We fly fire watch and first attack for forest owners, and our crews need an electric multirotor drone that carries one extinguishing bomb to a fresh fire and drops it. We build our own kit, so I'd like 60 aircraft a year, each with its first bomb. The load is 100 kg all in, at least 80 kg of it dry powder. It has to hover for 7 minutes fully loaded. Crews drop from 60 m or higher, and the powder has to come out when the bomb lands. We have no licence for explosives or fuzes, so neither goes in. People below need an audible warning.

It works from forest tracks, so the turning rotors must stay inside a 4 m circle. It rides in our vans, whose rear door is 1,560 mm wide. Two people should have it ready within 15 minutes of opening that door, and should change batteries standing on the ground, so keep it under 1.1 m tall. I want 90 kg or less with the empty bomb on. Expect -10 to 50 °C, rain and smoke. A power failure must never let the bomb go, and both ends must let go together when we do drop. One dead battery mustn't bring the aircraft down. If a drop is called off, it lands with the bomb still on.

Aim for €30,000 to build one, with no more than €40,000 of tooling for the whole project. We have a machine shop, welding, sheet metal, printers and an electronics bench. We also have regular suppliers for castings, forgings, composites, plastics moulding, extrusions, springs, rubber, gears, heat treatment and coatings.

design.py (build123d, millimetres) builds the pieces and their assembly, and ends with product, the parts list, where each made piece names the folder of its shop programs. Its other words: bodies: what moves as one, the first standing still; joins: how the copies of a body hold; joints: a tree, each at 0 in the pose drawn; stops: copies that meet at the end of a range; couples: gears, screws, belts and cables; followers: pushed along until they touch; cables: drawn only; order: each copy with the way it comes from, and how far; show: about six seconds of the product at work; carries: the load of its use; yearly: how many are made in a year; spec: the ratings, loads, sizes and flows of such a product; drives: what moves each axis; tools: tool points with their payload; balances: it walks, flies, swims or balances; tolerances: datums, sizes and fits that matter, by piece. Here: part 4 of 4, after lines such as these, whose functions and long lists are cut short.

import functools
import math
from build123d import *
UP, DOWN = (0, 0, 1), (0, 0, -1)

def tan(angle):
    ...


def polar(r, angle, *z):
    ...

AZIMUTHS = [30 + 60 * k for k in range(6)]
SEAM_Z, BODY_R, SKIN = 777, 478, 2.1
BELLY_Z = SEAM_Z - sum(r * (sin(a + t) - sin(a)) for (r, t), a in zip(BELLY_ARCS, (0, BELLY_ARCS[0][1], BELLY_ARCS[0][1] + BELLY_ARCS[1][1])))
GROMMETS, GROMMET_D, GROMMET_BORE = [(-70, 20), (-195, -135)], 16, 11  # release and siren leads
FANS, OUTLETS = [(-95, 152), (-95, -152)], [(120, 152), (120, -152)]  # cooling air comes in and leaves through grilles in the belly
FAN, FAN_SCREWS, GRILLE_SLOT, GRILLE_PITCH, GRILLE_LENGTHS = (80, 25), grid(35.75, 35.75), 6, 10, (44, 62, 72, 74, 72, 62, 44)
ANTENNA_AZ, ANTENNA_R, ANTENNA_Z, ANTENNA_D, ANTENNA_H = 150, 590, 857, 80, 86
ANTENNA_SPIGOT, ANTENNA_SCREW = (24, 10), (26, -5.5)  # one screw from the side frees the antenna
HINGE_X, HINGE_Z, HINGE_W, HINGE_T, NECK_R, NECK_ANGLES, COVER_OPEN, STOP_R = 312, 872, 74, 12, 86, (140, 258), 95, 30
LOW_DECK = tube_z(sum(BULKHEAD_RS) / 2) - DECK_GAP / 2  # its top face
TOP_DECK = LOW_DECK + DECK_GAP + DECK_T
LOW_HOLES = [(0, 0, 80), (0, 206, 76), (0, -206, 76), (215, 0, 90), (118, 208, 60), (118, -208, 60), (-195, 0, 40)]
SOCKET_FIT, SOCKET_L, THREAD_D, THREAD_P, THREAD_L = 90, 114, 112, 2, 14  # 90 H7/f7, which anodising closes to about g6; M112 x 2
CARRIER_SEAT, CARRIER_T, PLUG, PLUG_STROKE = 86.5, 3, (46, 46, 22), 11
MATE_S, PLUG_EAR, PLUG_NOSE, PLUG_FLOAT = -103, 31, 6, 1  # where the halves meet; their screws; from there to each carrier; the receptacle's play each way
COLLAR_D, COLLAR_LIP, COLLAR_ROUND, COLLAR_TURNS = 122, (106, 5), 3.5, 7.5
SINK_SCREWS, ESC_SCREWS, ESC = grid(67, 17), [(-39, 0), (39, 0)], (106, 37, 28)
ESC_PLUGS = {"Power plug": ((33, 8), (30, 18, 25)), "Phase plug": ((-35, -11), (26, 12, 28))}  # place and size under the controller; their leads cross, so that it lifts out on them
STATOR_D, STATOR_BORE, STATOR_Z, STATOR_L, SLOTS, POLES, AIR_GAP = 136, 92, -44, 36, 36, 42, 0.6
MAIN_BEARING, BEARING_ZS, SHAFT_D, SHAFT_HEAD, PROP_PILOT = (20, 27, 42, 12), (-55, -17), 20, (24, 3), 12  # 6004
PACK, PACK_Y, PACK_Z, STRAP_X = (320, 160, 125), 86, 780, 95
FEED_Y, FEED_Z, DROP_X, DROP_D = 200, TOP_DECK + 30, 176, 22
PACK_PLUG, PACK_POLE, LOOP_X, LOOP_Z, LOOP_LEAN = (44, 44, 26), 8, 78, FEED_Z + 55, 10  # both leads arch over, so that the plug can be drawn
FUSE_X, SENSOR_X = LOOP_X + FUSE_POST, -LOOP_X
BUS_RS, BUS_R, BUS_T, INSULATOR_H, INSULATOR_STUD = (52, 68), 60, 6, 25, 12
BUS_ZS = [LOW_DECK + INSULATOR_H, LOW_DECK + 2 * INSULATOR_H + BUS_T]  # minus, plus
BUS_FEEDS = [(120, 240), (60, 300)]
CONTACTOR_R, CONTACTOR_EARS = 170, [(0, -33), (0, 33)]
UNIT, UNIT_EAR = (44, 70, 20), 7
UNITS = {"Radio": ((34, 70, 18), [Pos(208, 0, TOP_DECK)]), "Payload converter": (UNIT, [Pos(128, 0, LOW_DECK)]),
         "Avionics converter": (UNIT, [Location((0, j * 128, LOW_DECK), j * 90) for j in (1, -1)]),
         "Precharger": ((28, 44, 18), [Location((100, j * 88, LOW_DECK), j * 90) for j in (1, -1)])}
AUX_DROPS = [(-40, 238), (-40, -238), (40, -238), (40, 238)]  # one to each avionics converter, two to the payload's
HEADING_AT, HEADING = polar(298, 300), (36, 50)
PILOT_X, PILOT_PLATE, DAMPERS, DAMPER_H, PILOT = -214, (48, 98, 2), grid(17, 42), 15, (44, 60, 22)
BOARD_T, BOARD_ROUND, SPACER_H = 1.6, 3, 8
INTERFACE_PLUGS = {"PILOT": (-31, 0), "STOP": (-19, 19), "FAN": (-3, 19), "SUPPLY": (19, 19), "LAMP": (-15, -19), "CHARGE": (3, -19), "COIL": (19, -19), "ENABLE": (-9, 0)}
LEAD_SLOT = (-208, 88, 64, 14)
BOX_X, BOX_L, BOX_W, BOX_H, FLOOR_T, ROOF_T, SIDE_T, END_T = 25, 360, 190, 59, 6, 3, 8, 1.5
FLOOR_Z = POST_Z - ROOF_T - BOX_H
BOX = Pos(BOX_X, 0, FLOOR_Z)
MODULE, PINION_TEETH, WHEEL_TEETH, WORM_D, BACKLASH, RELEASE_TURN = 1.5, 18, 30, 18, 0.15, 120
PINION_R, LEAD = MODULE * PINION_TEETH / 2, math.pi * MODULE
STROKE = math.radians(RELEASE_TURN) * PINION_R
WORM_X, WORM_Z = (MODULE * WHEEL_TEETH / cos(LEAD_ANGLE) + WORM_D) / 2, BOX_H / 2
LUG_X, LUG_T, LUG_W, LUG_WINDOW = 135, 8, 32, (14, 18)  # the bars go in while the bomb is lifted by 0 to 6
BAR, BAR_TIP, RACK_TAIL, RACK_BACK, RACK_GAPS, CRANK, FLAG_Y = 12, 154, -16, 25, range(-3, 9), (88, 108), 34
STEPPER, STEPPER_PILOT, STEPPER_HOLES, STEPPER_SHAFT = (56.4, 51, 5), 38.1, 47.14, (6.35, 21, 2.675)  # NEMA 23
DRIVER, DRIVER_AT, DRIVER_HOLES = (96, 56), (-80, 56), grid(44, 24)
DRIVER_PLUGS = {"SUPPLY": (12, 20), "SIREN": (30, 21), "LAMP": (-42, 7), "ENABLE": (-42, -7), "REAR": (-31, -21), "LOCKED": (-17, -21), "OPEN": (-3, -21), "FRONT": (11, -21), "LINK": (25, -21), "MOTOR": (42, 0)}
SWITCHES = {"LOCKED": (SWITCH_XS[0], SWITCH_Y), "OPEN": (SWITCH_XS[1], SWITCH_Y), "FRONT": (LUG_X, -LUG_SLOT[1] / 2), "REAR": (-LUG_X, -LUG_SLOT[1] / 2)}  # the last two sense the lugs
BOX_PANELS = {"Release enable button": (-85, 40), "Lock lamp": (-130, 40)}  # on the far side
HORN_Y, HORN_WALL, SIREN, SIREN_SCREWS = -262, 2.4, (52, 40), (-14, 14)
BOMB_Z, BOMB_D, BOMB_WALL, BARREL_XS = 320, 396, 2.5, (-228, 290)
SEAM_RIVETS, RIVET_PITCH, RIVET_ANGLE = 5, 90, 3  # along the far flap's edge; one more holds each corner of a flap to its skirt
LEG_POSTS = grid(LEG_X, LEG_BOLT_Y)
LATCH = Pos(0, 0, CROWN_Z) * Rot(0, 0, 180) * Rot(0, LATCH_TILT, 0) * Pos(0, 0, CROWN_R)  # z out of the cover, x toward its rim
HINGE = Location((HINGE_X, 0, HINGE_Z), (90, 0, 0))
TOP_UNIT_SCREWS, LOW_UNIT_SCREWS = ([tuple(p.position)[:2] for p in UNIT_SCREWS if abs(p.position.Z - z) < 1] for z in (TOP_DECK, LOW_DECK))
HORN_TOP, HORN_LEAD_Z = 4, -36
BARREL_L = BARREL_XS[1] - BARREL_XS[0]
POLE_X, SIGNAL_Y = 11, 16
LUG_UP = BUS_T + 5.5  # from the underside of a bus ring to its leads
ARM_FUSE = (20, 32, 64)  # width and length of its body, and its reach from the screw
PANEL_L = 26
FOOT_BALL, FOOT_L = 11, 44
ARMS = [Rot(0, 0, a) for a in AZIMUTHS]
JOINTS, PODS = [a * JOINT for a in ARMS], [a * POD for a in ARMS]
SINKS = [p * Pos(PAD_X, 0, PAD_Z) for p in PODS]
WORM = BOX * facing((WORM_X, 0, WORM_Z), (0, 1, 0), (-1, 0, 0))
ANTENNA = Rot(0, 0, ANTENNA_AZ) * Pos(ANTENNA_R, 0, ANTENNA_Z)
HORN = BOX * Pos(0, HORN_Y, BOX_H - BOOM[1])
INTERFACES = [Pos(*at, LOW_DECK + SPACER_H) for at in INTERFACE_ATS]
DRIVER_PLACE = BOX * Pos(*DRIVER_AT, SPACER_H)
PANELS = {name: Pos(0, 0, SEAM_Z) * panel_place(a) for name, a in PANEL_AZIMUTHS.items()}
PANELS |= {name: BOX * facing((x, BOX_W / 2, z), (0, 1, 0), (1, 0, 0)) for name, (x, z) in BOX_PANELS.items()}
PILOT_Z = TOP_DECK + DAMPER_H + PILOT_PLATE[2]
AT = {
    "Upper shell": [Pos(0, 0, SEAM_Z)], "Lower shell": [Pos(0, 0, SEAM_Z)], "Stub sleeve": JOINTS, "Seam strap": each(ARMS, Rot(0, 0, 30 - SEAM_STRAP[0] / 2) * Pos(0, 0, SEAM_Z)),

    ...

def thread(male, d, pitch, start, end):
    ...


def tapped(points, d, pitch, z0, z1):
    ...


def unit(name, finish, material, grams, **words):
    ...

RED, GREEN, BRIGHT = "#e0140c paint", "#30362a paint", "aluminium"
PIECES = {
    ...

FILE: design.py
    "Wheel key": unit("parallel key DIN 6885 A 4 x 4 x 14", "steel", "steel", 2),
    "Limit switch": unit("flat inductive limit switch, flush, range 4 mm on all metals (factor 1), NPN, 24 V", "#e6b422 plastic", "PBT", 10),
    "Steadying foot": unit("clamp spindle M8 with neoprene ball tip", "black rubber", "steel", 28, threads=[thread(True, 8, 1.25, (0, 0, 13), (0, 0, FOOT_L))]),
    "Siren driver": unit("siren driver 24 V 20 W", "black plastic", "ABS", 240, threads=tapped([(0, y) for y in SIREN_SCREWS], 4, 0.7, 0, -8)),
    "Powder": unit("ABC dry extinguishing powder, 90 kg", "#e8dc90 plastic", "powder", 90000, prop=True),
    "Fill bung": unit("EPDM vent plug with PTFE breather membrane, for a 50 mm hole", "black rubber", "rubber", 25),
    "Shear rivet": unit("closed-end blind rivet ISO 15975 4 x 11, Al 99.5, shears at 720 N", BRIGHT, "aluminium", 0.6, set=True),
}


def copies(*names):
    return [f"{name}-{k + 1}" for name in names for k in range(len(AT[name]))]


def of(k, *names):
    """The copies that belong to arm k."""
    return [c for name in names for c in copies(name)[k * len(AT[name]) // 6:(k + 1) * len(AT[name]) // 6]]


def place_of(copy):
    name, _, number = copy.rpartition("-")
    return AT[name][int(number) - 1]


def point(place, *at):
    return [round(v, 3) for v in (place * Pos(*at or (0, 0, 0))).position]


def axis(place, way=UP):
    return [round(v, 6) for v in (place * Pos(way)).position - place.position]


def propeller(k):
    return f"Propeller {'CCW' if k % 2 else 'CW'}-{k // 2 + 1}"


def pairs(first, second, how):
    return [[a, b, how] for a, b in zip(first * len(second) if len(first) == 1 else first, second * len(first) if len(second) == 1 else second)]


# ---------------------------------------------------------------- bodies, joins and joints
BOMB_COPIES = copies("Bomb barrel", "Tear strip", "Shear rivet", "Bomb nose", "Bomb cone", "Tail tube", "Bomb fin", "Bomb lug", "Lug roller", "Roller pin", "Safety cap", "Powder", "Fill bung")
BODIES = {
    "frame": ["Lower deck-1"],
    **{f"rotor {k + 1}": [*of(k, "Motor bell", "Motor magnet ring", "Motor shaft", "Motor bearing inner", "Bearing spacer", "Shaft washer", "Shaft screw, thread lock", "Propeller plate", "Propeller screw, thread lock"), propeller(k)] for k in range(6)},
    **{f"collar {k + 1}": of(k, "Arm collar", "Collar lock screw") for k in range(6)},
    "pinion": copies("Pinion shaft", "Worm wheel", "Wheel key", "Wheel set screw", "Pinion bearing inner"),
    "worm": copies("Worm", "Worm set screw", "Stepper shaft", "Worm bearing inner", "Worm washer", "Worm end screw, thread lock", "Hand wheel", "Hand wheel screw"),
    "front bar": ["Release bar-1"], "rear bar": ["Release bar-2"], "bomb": BOMB_COPIES,
    "cover": [*copies("Cover", "Cover hinge", "Latch housing"), "Panel nut-6"], "latch": copies("Latch plug", "Latch cam", "Cam screw"),
}
JOINS = [
    # epoxy and acrylic adhesive; round the hard points it is sealant, and under flight controller and heading antenna foam tape
    ["Upper shell-1", "Lower shell-1", "glue"], ["Cover gasket-1", "Upper shell-1", "glue"], ["Latch keeper-1", "Upper shell-1", "glue"], ["Antenna saddle-1", "Upper shell-1", "glue"],
    ["Cover hinge-1", "Cover-1", "glue"], ["Flight controller-1", "Controller plate-1", "glue"], ["Safety cap-1", "Bomb nose-1", "glue"], ["Heading antenna-1", "Upper deck-1", "glue"],
    *pairs(["Lower deck-1"], copies("Far keel", "Near keel"), "glue"), *pairs(["Release floor-1"], copies("Slide plate"), "glue"),
    *pairs(["Upper shell-1"], copies("Stub sleeve", "Seam strap"), "glue"), *pairs(["Lower shell-1"], copies("Stub sleeve", "Seam strap", "Hard point"), "glue"),
    *pairs(copies("Stub sleeve"), copies("Root tube"), "glue"), *pairs(copies("Stub sleeve"), copies("Arm socket"), "glue"),
    *([c, other, "glue"] for k in range(6) for c in of(k, "Tube bulkhead") for other in (*of(k, "Root tube"), "Lower deck-1", "Upper deck-1")),
    *pairs(copies("Arm socket"), copies("Root tube"), "glue"), *pairs(copies("Arm spigot"), copies("Arm"), "glue"), *pairs(copies("Phase grommet"), copies("Arm"), "glue"),
    *pairs(copies("Receptacle carrier"), copies("Arm socket"), "glue"), *pairs(copies("Plug carrier"), copies("Arm spigot"), "glue"),
    *pairs(copies("Motor stator"), copies("Motor base"), "glue"), *pairs(copies("Motor magnet ring"), copies("Motor bell"), "glue"),
    *pairs(copies("Spigot key"), copies("Arm spigot"), "press"), *pairs(copies("Roller pin"), copies("Bomb lug"), "press"),
    *pairs(copies("Tube dowel"), [c for c in copies("Tube bulkhead") for _ in range(2)], "press"),
    *pairs(copies("Motor shaft"), copies("Motor bell"), "press"),  # a shrink fit, with the bell warmed before its magnets go in
    *pairs(copies("Motor bearing inner"), [c for c in copies("Motor shaft") for _ in BEARING_ZS], "press"),
    *pairs(copies("Motor bearing outer"), [c for c in copies("Motor base") for _ in BEARING_ZS], "press"),
    *pairs(copies("Pinion bearing outer"), ["Release floor-1", "Gear case-1"], "press"), *pairs(copies("Pinion bearing inner"), ["Pinion shaft-1"], "press"), *pairs(copies("Case dowel"), ["Release floor-1"], "press"),
    ["Worm bearing outer-1", "Gear case-1", "press"], *pairs(copies("Skid plug"), ["Skid-1", "Skid-1", "Skid-2", "Skid-2"], "press"),
    ["Fill bung-1", "Bomb cone-1", "snap"],
    *pairs(copies("Battery plug"), copies("Battery"), "press"),  # plugged in by hand: sprung contacts grip, and carry both poles
    *(join for name in ESC_PLUGS for join in pairs(copies(name), copies("Speed controller"), "press")),
    # the straps are drawn tight in cam buckles
    *pairs(copies("Battery strap"), ["Battery-1", "Battery-1", "Battery-2", "Battery-2"], "tie"), *pairs(copies("Battery strap"), ["Battery tray-1", "Battery tray-1", "Battery tray-2", "Battery tray-2"], "tie"),
    # TIG; the landing gear is then solution treated and aged to T6
    *([hoop, skid, "weld"] for hoop in copies("Leg hoop") for skid in copies("Skid")), *pairs(copies("Leg brace"), copies("Leg hoop"), "weld"),
    *(join for name in ("Leg bush", "Leg doubler") for join in pairs(copies(name), ["Leg hoop-2", "Leg hoop-2", "Leg hoop-1", "Leg hoop-1"], "weld")),
    # TIG; nose and cone over the top 90 degrees of the barrel only, the tear strip to the near flap only. A bead of non-setting butyl seals the flaps' laps
    *pairs(["Bomb barrel-1"], copies("Bomb nose", "Bomb cone", "Bomb lug", "Tear strip"), "weld"), *pairs(["Tail tube-1"], copies("Bomb cone", "Bomb fin"), "weld"),
    *pairs(copies("Shear rivet"), ["Tear strip-1"] * SEAM_RIVETS + ["Bomb cone-1"] * 2 + ["Bomb nose-1"] * 2, "stake"),  # set from outside, after painting
]
FALL = BOMB_Z - BOMB_D / 2 - 2
AXES = [
    *({"name": f"rotor {k + 1}", "type": "hinge", "on": "frame", "moves": f"rotor {k + 1}", "at": point(PODS[k]), "axis": UP} for k in range(6)),
    {"name": "release", "type": "hinge", "on": "frame", "moves": "pinion", "at": point(BOX), "axis": UP, "range": [0, RELEASE_TURN]},
    {"name": "worm", "type": "hinge", "on": "frame", "moves": "worm", "at": point(WORM), "axis": axis(WORM)},
    *({"name": bar, "type": "slide", "on": "frame", "moves": bar, "at": point(BOX, i * LUG_X, 0, BAR / 2), "axis": [-i, 0, 0], "range": [0, STROKE]} for bar, i in (("front bar", 1), ("rear bar", -1))),
    {"name": "drop", "type": "slide", "on": "frame", "moves": "bomb", "at": point(BOX), "axis": DOWN, "range": [0, FALL], "comes_out": True, "holds_by": "load"},
    # A collar turns once its lock screw is slack; it stays on its arm, which then pulls out of the socket
    *({"name": f"collar {k + 1}", "type": "screw", "on": "frame", "moves": f"collar {k + 1}", "at": point(JOINTS[k]), "axis": axis(JOINTS[k]), "pitch": THREAD_P, "range": [0, 360 * COLLAR_TURNS],
       "comes_out": True, "holds_by": of(k, "Collar lock screw", "Arm spigot")} for k in range(6)),
    # The washers only damp the cover: the latch holds it shut, and open it leans on its stop past centre
    {"name": "cover", "type": "hinge", "on": "frame", "moves": "cover", "at": point(HINGE), "axis": [0, 1, 0], "range": [0, COVER_OPEN], "after": {"latch": 90}, "holds_by": ["Hinge washer-1", "Cover hinge-1"]},
    {"name": "latch", "type": "hinge", "on": "cover", "moves": "latch", "at": point(LATCH), "axis": axis(LATCH), "range": [0, 90], "holds_by": ["Latch plug-1", "Latch housing-1"]},
]


# ---------------------------------------------------------------- cables
def lead(d, colour, *corners):
    """A cable through corner points, each turned on a radius of 3.3 diameters."""
    p = [Vector(*c) for c in corners]
    ways = [(b - a).normalized() for a, b in zip(p, p[1:])]
    marks = [(p[0], ways[0])]
    for corner, before, after in zip(p[1:], ways, ways[1:]):
        if (reach := 3.3 * d * tan(before.get_angle(after) / 2)) > 0.05:
            reach = max(reach, d)
            marks += [(corner - before * reach, before), (corner + after * reach, after)]
    marks.append((p[-1], ways[-1]))
    marks = [m for k, m in enumerate(marks) if k == len(marks) - 1 or (m[0] - marks[k + 1][0]).length > 0.5]
    return {"d": d, "finish": f"{colour} rubber", "through": [["frame", [round(v, 2) for v in at], [round(v, 4) for v in way]] for at, way in marks]}


BACK_S, FRONT_S = MATE_S - 0.25 - PLUG[2], MATE_S + 0.25 + PLUG[2]  # where the leads leave an arm's receptacle and its plug
LOW_RUN, BELLY_BAY, BOX_RUN = LOW_DECK + 12, BELLY_Z + 24, 40  # heights at which thin leads run


def arm_leads(k):
    arm, joint, pod, sink = ARMS[k], JOINTS[k], PODS[k], SINKS[k]
    ((px, py), power), ((qx, qy), phase) = ESC_PLUGS.values()
    inlet, outlet, under = px - power[0] / 2, qx + phase[0] / 2, -ESC[2]
    leads = []
    for z, reach, x, drop, colour in ((BUS_ZS[0], 33, POLE_X, 18, "black"), (BUS_ZS[1], ARM_FUSE[2], -POLE_X, 7, "red")):
        leads += [lead(9, colour, point(arm, BUS_R + reach, 0, z + LUG_UP), point(arm, 240, 0, z + LUG_UP), point(joint, x, 0, -340), point(joint, x, 0, BACK_S)),
                  lead(9, colour, point(joint, x, 0, FRONT_S), point(joint, x, 0, -55), point(joint, x + 8, -26, 5), point(joint, x + 8, 26, 90),
                       point(sink, inlet - 50, py + 4, under - drop), point(sink, inlet, py + 4, under - drop))]
    leads.append(lead(3.5, "grey", point(joint, 0, SIGNAL_Y, FRONT_S), point(joint, 0, SIGNAL_Y, -55), point(joint, 32, SIGNAL_Y, 5), point(joint, 34, -10, 90),
                      point(sink, inlet - 80, py - 5, under - 12), point(sink, inlet, py - 5, under - 12)))
    for i, colour in ((-1, "yellow"), (0, "red"), (1, "blue")):
        z = under - phase[2] / 2 - 8 * i
        leads.append(lead(7, colour, point(sink, outlet, qy, z), point(sink, outlet + 85, qy, z), point(pod, -195, 9 * i, -48 - 6 * i), point(pod, -130, 9 * i, -72.5), point(pod, -58, 9 * i, -72.5), point(pod, -58, 9 * i, STATOR_Z - 5)))
    return leads


def interface(j, name, z=None):
    """A plug of the far (1) or near (-1) channel's board, or the point over it at the height z."""
    x, y, top = point(INTERFACES[j < 0], *INTERFACE_PLUGS[name], BOARD_T)
    return x, y, z or top


def to_interface(j, name, z):
    return interface(j, name, z), interface(j, name)


def to_driver(name, z):
    return point(DRIVER_PLACE, *DRIVER_PLUGS[name], z - SPACER_H), point(DRIVER_PLACE, *DRIVER_PLUGS[name], BOARD_T)


def from_pilot(j, column, row, z):
    """From an end of the flight controller down through the deck's slot to the height z."""
    x, y, port = LEAD_SLOT[0] + 2.5 * column, j * (64 + 6 * row), PILOT_Z + 5 + 6 * row
    return (x, j * PILOT[1] / 2, port), (x, y, port), (x, y, z)


def to_pilot(x, y, up=16):
    """Down onto the flight controller's top."""
    return (PILOT_X + x, y, PILOT_Z + PILOT[2] + up), (PILOT_X + x, y, PILOT_Z + PILOT[2])


def round_the_bay(r, start, end, z):
    return [polar(r, a, z) for a in range(start, end, 30 if end > start else -30)]


def throttle_lead(k):
    j, turn = (1, AZIMUTHS[k]) if k < 3 else (-1, AZIMUTHS[k] - 360)
    row, z = abs(turn) // 60, PACK_Z - 9
    bay = [*round_the_bay(188 + 8 * row, j * 150, turn, z), point(ARMS[k], 188 + 8 * row, SIGNAL_Y, z)] if row < 2 else [point(ARMS[k], 240, SIGNAL_Y, z)]
    return lead(3.5, "grey", *from_pilot(j, 1 if row < 2 else -j, row, z), *bay, point(ARMS[k], 270, SIGNAL_Y, z), point(JOINTS[k], 0, SIGNAL_Y, -300), point(JOINTS[k], 0, SIGNAL_Y, BACK_S))


PLUG_Y = PACK_Y + PACK[1] / 2 + PACK_PLUG[1]  # the back of a battery plug


def pack_leads(j):
    """The near pack and its plug are the far ones turned round, so its two leads cross, leaning apart."""
    pole, lean = j * PACK_POLE, LOOP_LEAN * (j < 0)
    y, plus, minus = j * FEED_Y, j * BUS_FEEDS[1][0], j * BUS_FEEDS[0][0]
    low, high, top = BUS_ZS[0] + LUG_UP, BUS_ZS[1] + LUG_UP, FEED_Z + PACK_PLUG[2] / 2
    contactor, (size, places) = Rot(0, 0, plus) * Pos(CONTACTOR_R, 0, high - 8), UNITS["Precharger"]
    return [lead(10.5, "red", (pole, y, top), (pole, y - lean, LOOP_Z), (LOOP_X, y, LOOP_Z), (LOOP_X, y, FEED_Z + 8)),
            lead(10.5, "red", (FUSE_X + 36, y, FEED_Z), (DROP_X, y, FEED_Z), (DROP_X, y, high), polar(CONTACTOR_R + 20, plus, high)),
            lead(10.5, "red", polar(CONTACTOR_R - 20, plus, high), polar(BUS_R + 33, plus, high)),
            lead(10.5, "black", (-pole, y, top), (-pole, y + lean, LOOP_Z), (SENSOR_X, y, LOOP_Z), (SENSOR_X, y, low), polar(160, minus, low), polar(BUS_R + 33, minus, low)),
            *(lead(3, "red", point(places[j < 0], 4, -j * (7 + 9 * i), size[2]), point(places[j < 0], 4, -j * (7 + 9 * i), high - 8 - LOW_DECK), point(contactor, 13 * i, -j * 30), point(contactor, 13 * i, -j * 9)) for i in (-1, 1)),
            lead(3, "grey", (SENSOR_X - 14, y - j * 15, TOP_DECK + 10), (-180, y - j * 15, TOP_DECK + 10), (PILOT_X + 16, j * 110, PILOT_Z + 38), *to_pilot(16, j * 22)),
            lead(3, "grey", (0, j * PLUG_Y, FEED_Z - 8), (0, j * 256, FEED_Z - 8), (-90, j * 256, FEED_Z - 8), (PILOT_X + 10, j * 175, PILOT_Z + 38), *to_pilot(10, j * 22))]


def converter_leads(drop, way):
    """Plus and minus from a battery plug's auxiliary contacts: an arch, so that the plug can be drawn, then down through the deck and along way(i)."""
    (x, y), arch = drop, FEED_Z + 34
    side, j = math.copysign(1, x), math.copysign(1, y)
    return [lead(3, colour, (side * (12 - 3 * i), j * PLUG_Y, FEED_Z), (side * (12 - 3 * i), y, FEED_Z), (side * (12 - 3 * i), y, arch + 3 * i), (x + side * 3 * i, y, arch + 3 * i), (x + side * 3 * i, y, LOW_RUN),
                 *((*corner, LOW_RUN) for corner in way(i))) for i, colour in ((1, "red"), (-1, "black"))]


def from_panel(name, j, lane, z):
    """From a button or the lamp round the flight controller, and down through the deck's slot."""
    x, y, run = LEAD_SLOT[0], j * (88 + 6 * lane), TOP_DECK + 12 + 6 * lane
    return point(PANELS[name], -4 * j, 0, -PANEL_L), point(PANELS[name], -4 * j, 0, 6 * lane - PANEL_L - 42), (-262, y, run), (x, y, run), (x, y, z)


def channel_leads(j):
    """All that holds one contactor shut comes from its own pack, through its own converter and board."""
    face, over, plus = UNITS["Avionics converter"][1][0].position.Y - UNIT[0] / 2, LOW_RUN + 11, j * BUS_FEEDS[1][0]
    (charger, places), (fan_x, fan_y) = UNITS["Precharger"], FANS[j < 0]
    charger_x, charger_y, _ = point(places[j < 0], -charger[0] / 2, 0)
    return [*converter_leads(AUX_DROPS[j < 0], lambda i: [(-20 - 3 * i, j * 185), (-20 - 3 * i, j * (face + UNIT[0]))]),
            lead(3.5, "orange", *from_pilot(j, j, 2, LOW_RUN), (-8, j * 76, LOW_RUN), (-8, j * face, LOW_RUN)),
            lead(3.5, "orange", (6, j * face, LOW_RUN), (6, j * 68, LOW_RUN), (-60, j * 68, LOW_RUN), (-82, interface(j, "SUPPLY")[1], over), *to_interface(j, "SUPPLY", over)),
            lead(3.5, "white", *from_panel("Power button", j, 1, LOW_RUN), (-22, j * 94, LOW_RUN), (-22, j * face, LOW_RUN)),
            lead(3.5, "white", *from_panel("Safety stop button", j, 0, LOW_RUN + 44), *to_interface(j, "STOP", LOW_RUN + 44)),
            lead(3.5, "white", *from_pilot(j, -1, 0, LOW_RUN + 24), *to_interface(j, "PILOT", LOW_RUN + 24)),
            lead(3, "brown", polar(CONTACTOR_R - 26, plus, LOW_RUN + 8), polar(58, plus, LOW_RUN + 8), (-70, j * 50, LOW_RUN + 8), *to_interface(j, "COIL", LOW_RUN + 8)),
            lead(3, "brown", (charger_x, charger_y, LOW_RUN), (charger_x, j * 56, LOW_RUN), (50, j * 36, LOW_RUN + 4), (-70, j * 36, LOW_RUN + 4), (-100, j * 31, over + 4), *to_interface(j, "CHARGE", over + 4)),
            lead(3, "black", (fan_x - 36, fan_y - j * 26, BELLY_Z + SKIN + FAN[1]), (fan_x - 36, fan_y - j * 26, over), *to_interface(j, "FAN", over))]


def down_to_box(i, plug):
    """Through the lower deck, round a loop that lets the box be lowered, and through belly and roof to the release board."""
    x, (bx, by), bay = LOW_HOLES[-1][0], GROMMETS[0], BELLY_BAY + 3 * i
    return (x, 6 * i, bay), (0, -45, bay), (0, 50, bay), (bx + 1.5, by + 2.5 * i, bay), (bx + 1.5, by + 2.5 * i, FLOOR_Z + BOX_RUN), *to_driver(plug, BOX_RUN)

def payload_leads():
    face, (bx, by), bay = UNITS["Payload converter"][1][0].position.X - UNIT[0] / 2, GROMMETS[0], BELLY_BAY - 8
    return [*(c for j, drop in ((-1, AUX_DROPS[2]), (1, AUX_DROPS[3])) for c in converter_leads(
                drop, lambda i: [(140 + 3 * i, j * (215 + 3 * i)), (204 + 3 * i, j * 110), (204 + 3 * i, j * (10 - 3 * i)), (face + UNIT[0], j * (10 - 3 * i))])),
            # The far board's enable signal joins the near one's through diodes, which work with the near board dead
            lead(3, "white", *to_interface(1, "ENABLE", LOW_RUN + 11)[::-1], *to_interface(-1, "ENABLE", LOW_RUN + 11)),
            lead(3, "white", (face, -20, LOW_RUN - 5), (80, -20, LOW_RUN - 5), (50, -62, LOW_RUN - 5), (-95, -62, LOW_RUN - 5), (-124, -60, LOW_RUN + 17), *to_interface(-1, "LAMP", LOW_RUN + 17)),
            lead(4, "orange", (face, 20, LOW_RUN - 2), (-62, 20, LOW_RUN - 2), (-84, 0, LOW_RUN - 2), (-160, 0, LOW_RUN - 2), (LOW_HOLES[-1][0], 6, LOW_RUN + 6), *down_to_box(1, "SUPPLY")),
            lead(3.5, "grey", *from_pilot(-1, -1, 1, LOW_RUN + 10), (LOW_HOLES[-1][0], -6, LOW_RUN + 10), *down_to_box(-1, "LINK")),
            lead(4, "black", *to_driver("SIREN", BOX_RUN - 8)[::-1], (bx - 2.8, by, FLOOR_Z + BOX_RUN - 8), (bx - 2.8, by, bay), (-190, -40, bay), (*GROMMETS[1], bay),
                 (*GROMMETS[1], 590), (-212, -240, 546), (-170, HORN_Y, 540), (-100, HORN_Y, 538), point(HORN, -60, 0, HORN_LEAD_Z), point(HORN, -SIREN[0] / 2, 0, HORN_LEAD_Z))]


def box_lead(plug, *corners, d=3):
    return lead(d, "grey", *(point(BOX, *c) for c in corners), *to_driver(plug, corners[-1][2]))


# Rail     source                            volts  amperes               loads, each with its driver and cable
# motor    2 packs, 2 fuses, 2 contactors    66.6   535 hover, 1380 peak  bus rings, 6 arm fuses, 25 mm2 pairs and arm plugs to 6 speed controllers; 3 phase leads to each stator
# avionics 2 converters, one from each pack  5.2    3 each                flight controller, which feeds radio, both GNSS receivers and both current sensors
# control  the same 2 converters, kept apart 24     0.4 each              one interface board each: its pack's contactor and precharger (through a pole of the stop button), and a fan
# payload  1 converter, two packs            24     3.6                   release board: stepper (through the enable button), 4 limit switches, lock lamp, siren
# The flight controller drives the speed controllers directly, and reads their telemetry and each pack's cell voltages and temperature. No payload fault reaches these rails,
# and with one channel lost the other pack carries the aircraft down, though so far only without the bomb. The power button closes the converters' inhibit inputs to switch off, so a broken lead leaves them on.
# The stop button opens both contactors and both prechargers, which leaves the bus dead; it also darkens the lamp and, by the lamp outputs of both boards, either of which keeps it on, stops the payload converter.
# It is the ground crew's lock-out: turning rotors are stopped from the transmitter, through the same contactors. The worm keeps the bomb locked without power.
# The drop takes two coded messages on a serial lead of its own, which brings back the state of both bars and both lugs.
RADIO_SIZE, (RADIO,) = UNITS["Radio"]
CABLES = [
    *(c for k in range(6) for c in (*arm_leads(k), throttle_lead(k))), *(c for j in (1, -1) for c in (*pack_leads(j), *channel_leads(j))), *payload_leads(),
    lead(3.5, "white", *from_panel("Status lamp", 1, 2, LOW_RUN + 34), (-170, 70, LOW_RUN + 34), *to_interface(1, "LAMP", LOW_RUN + 34)),
    lead(3.5, "grey", point(RADIO, 0, RADIO_SIZE[1] / 2, 12), point(RADIO, 0, 80, 12), *round_the_bay(295, 30, 180, TOP_DECK + 12), (PILOT_X - 16, 100, PILOT_Z + 38), *to_pilot(-16, 22)),
    lead(3.5, "grey", (HEADING_AT[0] - HEADING[0] / 2, HEADING_AT[1], TOP_DECK + 5), (HEADING_AT[0] - 50, HEADING_AT[1], TOP_DECK + 5), *round_the_bay(295, 270, 180, TOP_DECK + 12), (PILOT_X - 16, -100, PILOT_Z + 38), *to_pilot(-16, -22)),
    lead(3, "black", point(ANTENNA, 0, 0, -ANTENNA_SPIGOT[1]), point(ANTENNA, 0, 0, -33.5), polar(420, ANTENNA_AZ, TOP_DECK + 6), polar(360, ANTENNA_AZ, TOP_DECK + 22), (PILOT_X - 4, 130, PILOT_Z + 44), *to_pilot(-4, 22)),
    box_lead("MOTOR", (WORM_X - STEPPER[0] / 2, DRIVER_AT[1], BOX_RUN), d=4.5),
    *(box_lead(plug, (x, BOX_W / 2 - PANEL_L, z), *([(x, 42, z), (x, 42, z - 20)] if plug == "LAMP" else [(x, 49, z)])) for plug, (x, z) in zip(("ENABLE", "LAMP"), BOX_PANELS.values())),
    *(box_lead(plug, (x, y - 27, 3.5), (x, -78, 3.5), (x, -78, z), *[(-40, -60, z)] * (x > 0)) for (plug, (x, y)), z in zip(SWITCHES.items(), (26, 26, 26, BOX_RUN))),
]


# ---------------------------------------------------------------- order of assembly
def put(what, way=None, travel=40, **words):
    what = [what] if isinstance(what, str) else what
    return {"put": what, **({"from": list(way), "travel": travel} if way else {}), **words}


def driven(what, travel=20):
    """Steps for screws, nuts and pins, each coming along its own axis."""
    ways = {}
    for c in what:
        ways.setdefault(tuple(axis(place_of(c))), []).append(c)
    return [put(some, way, travel) for way, some in ways.items()]


def group(name, *steps):
    return {"group": name, "steps": list(steps)}


def root_steps(k):
    out, back = axis(JOINTS[k]), axis(JOINTS[k], DOWN)
    return [group(f"root {k + 1}", put(of(k, "Arm socket")), put(of(k, "Receptacle carrier"), out, 130), put(of(k, "Stub sleeve"), back, 130), put(of(k, "Root tube"), back, 130), *driven(of(k, "Socket screw")),
                  put(of(k, "Tube bulkhead")[::-1], back, 160), *driven(of(k, "Tube dowel")), put(of(k, "Arm receptacle"), out, 140), *driven(of(k, "Receptacle screw, nylon patch"), 130)),
            put(f"@root {k + 1}", UP, 120)]


def arm_steps(k):
    n, out, back = k + 1, axis(JOINTS[k]), axis(JOINTS[k], DOWN)
    outer, inner = of(k, "Motor bearing outer"), of(k, "Motor bearing inner")
    return [
        group(f"spigot {n}", put(of(k, "Arm spigot")), *driven(of(k, "Spigot key")), put(of(k, "Spigot seal"), back, 100), put(of(k, "Plug carrier"), back)),
        # Both plugs are drawn up through the arm's window on their leads, and go onto the controller above it
        group(f"controller {n}", put(of(k, "Heat sink")), put(of(k, "Speed controller"), DOWN), *driven(of(k, "Controller screw, thread lock")), put(of(k, *ESC_PLUGS), DOWN)),
        group(f"bell {n}", put(of(k, "Motor bell")), put(of(k, "Motor shaft"), UP, 80), put(of(k, "Motor magnet ring"), DOWN, 70)),
        group(f"motor {n}", put(of(k, "Motor base")), put([outer[0], inner[0]], DOWN), put(of(k, "Bearing spacer"), UP, 50), put([outer[1], inner[1]], UP), put(of(k, "Motor stator"), UP, 50),
              put(f"@bell {n}", UP, 70), put(of(k, "Shaft washer"), DOWN), *driven(of(k, "Shaft screw, thread lock"), 25)),
        group(f"arm {n}", put(of(k, "Arm")), put(of(k, "Phase grommet"), path=[axis(PODS[k], (12, 0, 0)), [0, 0, 90]]),
              put(of(k, "Arm collar"), back), put(f"@spigot {n}", back, 90), *driven(of(k, "Spigot screw")),
              put(of(k, "Arm plug"), back, 50), *driven(of(k, "Plug screw, nylon patch")), put(f"@motor {n}", UP, 80), *driven(of(k, "Motor screw, thread lock"), 70),
              put(f"@controller {n}", UP, 70), *driven(of(k, "Heat sink screw, thread lock"))),
        put(f"@arm {n}", out, 130), *driven(of(k, "Collar lock screw"))]


def panel_steps(name, nut):
    return [put(f"{name}-1", axis(PANELS[name])), *driven([f"Panel nut-{nut}"], 30)]


BOARD_SPACERS, BOARD_SCREWS, LUGS, LUG_SCREWS = copies("Board spacer"), copies("Board screw"), copies("Cable lug"), copies("Lug screw")
EQUIPMENT_SCREWS, LOW_COUNT = copies("Equipment screw, nylon patch"), len(LOW_UNIT_SCREWS)
ORDER = [
    put("Lower deck-1"), put("Lower deck grommet-1", UP), put(copies("Far keel", "Near keel"), DOWN), put(copies("Hard point"), DOWN), *driven(copies("Hard point screw, thread lock")),
    put(copies("Bus insulator")[:2], UP), *driven(copies("Insulator nut")), put("Bus ring-1", UP), put(LUGS[:8], UP), *driven(LUG_SCREWS[:8]),
    put(copies("Bus insulator")[2:], UP), put("Bus ring-2", UP), put(LUGS[8:], UP), *driven(LUG_SCREWS[14:] + copies("Bus screw")),
    put(copies("Contactor"), UP, 80), *driven(copies("Contactor screw"), 80),
    put(copies("Avionics converter", "Payload converter", "Precharger") + BOARD_SPACERS[:8], UP, 80), put(copies("Interface board"), UP, 80), *driven(EQUIPMENT_SCREWS[:LOW_COUNT] + BOARD_SCREWS[:8], 80),
    put(copies("Arm fuse"), UP), *driven(LUG_SCREWS[8:14]),  # they reach over converters and boards
    *(s for k in range(6) for s in root_steps(k)),
    put("Upper deck-1", UP), put(copies("Deck grommet", "Slot grommet"), UP), *driven(copies("Deck screw")),
    put(copies("Battery tray"), UP, 50), put(copies("Fuse", "Current sensor", "Radio", "Heading antenna", "Hinge bracket"), UP, 60), *driven(EQUIPMENT_SCREWS[LOW_COUNT:], 70),
    put(copies("Damper"), UP), put("Controller plate-1", UP), *driven(copies("Damper screw")), put("Flight controller-1", UP),
    put("Cover hinge-1", UP, 90), put(copies("Hinge washer"), UP), *driven(copies("Hinge bolt"), 80), *driven(copies("Hinge nut")),
    group("belly", put("Lower shell-1"), put(copies("Grommet"), DOWN), put(copies("Seam strap", "Fan"), UP), *driven(copies("Fan screw, nylon patch"))), put("@belly", DOWN, 170),
    group("dome", put("Upper shell-1"), *panel_steps("Power button", 1), *panel_steps("Status lamp", 2), *panel_steps("Safety stop button", 3), put("Latch keeper-1", DOWN, 130), put("Cover gasket-1", UP)),
    put("@dome", UP, 160), put("Antenna saddle-1", UP, 60), put("GNSS antenna-1", UP), *driven(copies("Antenna screw"), 45),
    *(s for k in range(6) for s in arm_steps(k)),
    group("gear case", put("Gear case-1"), put(["Pinion bearing outer-2", "Pinion bearing inner-2"], DOWN, 60), put(copies("Worm bearing outer", "Worm bearing inner"), (0, -1, 0)), *driven(copies("Bearing keeper screw"))),
    group("pinion", put("Pinion shaft-1"), *driven(["Wheel key-1"]), put("Worm wheel-1", UP), *driven(["Wheel set screw-1"])),
    group("far side", put("Far side-1"), *panel_steps("Release enable button", 4), *panel_steps("Lock lamp", 5)),
    group("boom", put("Horn boom-1"), *(put(f"Boom sleeve-{n}", (0, j, 0), 80) for n, j in ((1, 1), (2, 1), (4, -1), (3, -1)))),
    group("roof", put("Release roof-1"), put("Roof grommet-1", UP), put("@boom", DOWN), *driven(copies("Boom screw")[:2], 40), *driven(copies("Boom nut")), put("Horn-1", DOWN), put("Siren driver-1", DOWN, 170), *driven(copies("Boom screw")[2:], 40)),
    group("release", put("Release floor-1"), put(["Pinion bearing outer-1", "Pinion bearing inner-1"], UP), *driven(copies("Case dowel")), put(copies("Slide plate"), UP), put(copies("Release bar"), UP), put("@pinion", UP),
          put(copies("Bar guide"), UP), *driven(copies("Guide screw"), 30), put("@gear case", UP, 70), *driven(copies("Case screw")),
          put("Worm-1", (0, 1, 0), 80, lead=LEAD, at=point(WORM)), *driven(copies("Worm washer")), *driven(copies("Worm end screw, thread lock")),
          put(copies("Release stepper", "Stepper shaft"), (0, 1, 0), 70), *driven(copies("Stepper screw"), 70), *driven(["Worm set screw-1"], 40),
          put(copies("Limit switch") + BOARD_SPACERS[8:], UP), put("Release board-1", UP), *driven(copies("Switch screw") + BOARD_SCREWS[8:]),
          put("Near side-1", UP, 70), put("@far side", (0, 1, 0)), *driven(copies("Floor screw")), *driven(["Hand wheel-1"]), *driven(["Hand wheel screw-1"]),
          put(copies("Box sleeve"), UP, 70), put("@roof", UP, 200), *driven(copies("Box screw")[:8]),
          *driven(copies("Release end")), *driven(copies("Box screw")[8:]), put(copies("Foot nut"), DOWN), put(copies("Steadying foot"), DOWN)),
    put("@release", DOWN, 60), *driven(copies("Release bolt"), 95),
    group("gear", put(copies("Leg hoop")), put(copies("Leg doubler"), UP), put(copies("Leg bush"), UP), put(copies("Leg brace"), DOWN, 560), put(copies("Skid"), DOWN), *driven(copies("Skid plug"))),
    put(copies("Leg stud"), DOWN), put("@gear", DOWN, 220), *(put(c, path=[[0, 0, -12], [math.copysign(40, x), 0, 0]]) for c, (x, y) in zip(copies("Leg nut"), LEG_POSTS)),
    # Batteries and straps go in through the open cover; the straps are threaded and buckled
    put(copies("Battery"), UP, 200), put(copies("Battery strap"), in_place="tied"), *(put(c, path=[[0, j * 14, 0], [0, 0, 150]]) for c, j in zip(copies("Battery plug"), (1, -1))),
    group("cover", put("Cover-1"), put(copies("Latch housing", "Latch plug"), axis(LATCH)), *driven(["Panel nut-6"], 30), put("Latch cam-1", axis(LATCH, DOWN)), *driven(["Cam screw-1"])),
    put("@cover", path=[axis(LATCH, (-13, 0, 0)), [0, 0, 90]]),  # it is laid straight on with its latch open, which is then turned shut
    put([propeller(k) for k in range(6)], UP), put(copies("Propeller plate"), UP), *driven(copies("Propeller screw, thread lock"), 40),
    group("bomb", put("Bomb barrel-1"), put(copies("Bomb lug"), UP), put("Tear strip-1", path=[[0, 0, 20], [BARREL_L, 0, 0]]), put("Bomb nose-1", (1, 0, 0)), put("Bomb cone-1", (-1, 0, 0)), put("Tail tube-1", (-1, 0, 0)),
          *(put(c, axis(place_of(c), (0, 1, 0))) for c in copies("Bomb fin")), put(copies("Lug roller"), (1, 0, 0), 20), *driven(copies("Roller pin"), 40),
          *driven(copies("Shear rivet")), put("Safety cap-1", (1, 0, 0)), put("Powder-1", in_place="poured"), put("Fill bung-1", (-1, 0, 0), 200)),
    # The hand wheel or the drive draws the bars back, and pinion and worm turn with them; the feet are set afterwards
    put("@bomb", DOWN, 600, aside={"Release bar-1": [-STROKE, 0, 0], "Release bar-2": [STROKE, 0, 0]}),
]


def flying(turns, **moves):
    return {**{f"rotor {k + 1}": (1 if k % 2 else -1) * 360 * turns for k in range(6)}, **moves}


product = {
    "name": "Firefighting hexacopter drone with extinguishing bomb", "yearly": 60, "balances": True,
    "pieces": PIECES, "bodies": BODIES, "joins": JOINS, "joints": AXES, "cables": CABLES, "order": ORDER,
    "stops": [{"joint": "release", "at": 0, "between": ["Release bar-1", "Bar guide-1"]}, {"joint": "release", "at": RELEASE_TURN, "between": ["Release bar-1", "Gear case-1"]},
              {"joint": "cover", "at": COVER_OPEN, "between": ["Cover hinge-1", "Hinge bolt-2"]}],
    "couples": [{"follows": "worm", "drive": "release", "ratio": -WHEEL_TEETH, "between": ["Worm-1", "Worm wheel-1"]},
                *({"follows": bar, "drive": "release", "ratio": STROKE / RELEASE_TURN, "between": [c, "Pinion shaft-1"]} for bar, c in zip(("front bar", "rear bar"), copies("Release bar")))],
    "followers": [{"joint": "drop", "between": ["Lug roller-1", "Release bar-1"], "toward": 1}],
    "drives": [*({"joint": f"rotor {k + 1}", "by": of(k, "Motor stator", "Motor magnet ring"), "rated": 20, "peak": 36, "speed": 4000 * 6} for k in range(6)),  # 0.136 N m an ampere; a loaded hover takes 18
               {"joint": "release", "by": ["Release stepper-1", "Stepper shaft-1"], "rated": 8, "peak": 11, "speed": 130}],  # full steps at 2.8 A: 0.6 N m at 650 rpm and 0.82 at 200, times 30, at 45% efficiency
    "tools": [{"on": "Release floor-1", "at": point(BOX, 0, 0, -FLOOR_T), "payload_kg": 100}],  # the filled bomb, casing and all
    "carries": [{"on": copies("Release bar"), "newtons": 1000}],
    "show": [{"move": flying(2), "seconds": 1.5}, {"move": flying(6, release=RELEASE_TURN), "seconds": 1.5, "steady": True},
             {"move": flying(9), "seconds": 1, "steady": True}, {"move": flying(14), "seconds": 2, "steady": True}],
    "tolerances": {"together": [["Release floor", "Gear case"]]},  # the dowel holes are finished through both, on a mandrel in the bearing seats
    "spec": {"grams": 90000, "volts": 66.6, "watts": 35500, "run_hours": 0.12, "use": "vehicle, outdoor", "celsius": [-10, 50], "rpm": 2900,
             "work": [{"drive": "release", "by": "motor", "out": "front bar", "travel": 28, "newtons": 460, "rated": 8000}],  # both bars under the bomb, without grease
             "loads": [{"on": "Motor base-1", "newtons": 590, "way": UP}]},  # a rotor's peak thrust
}
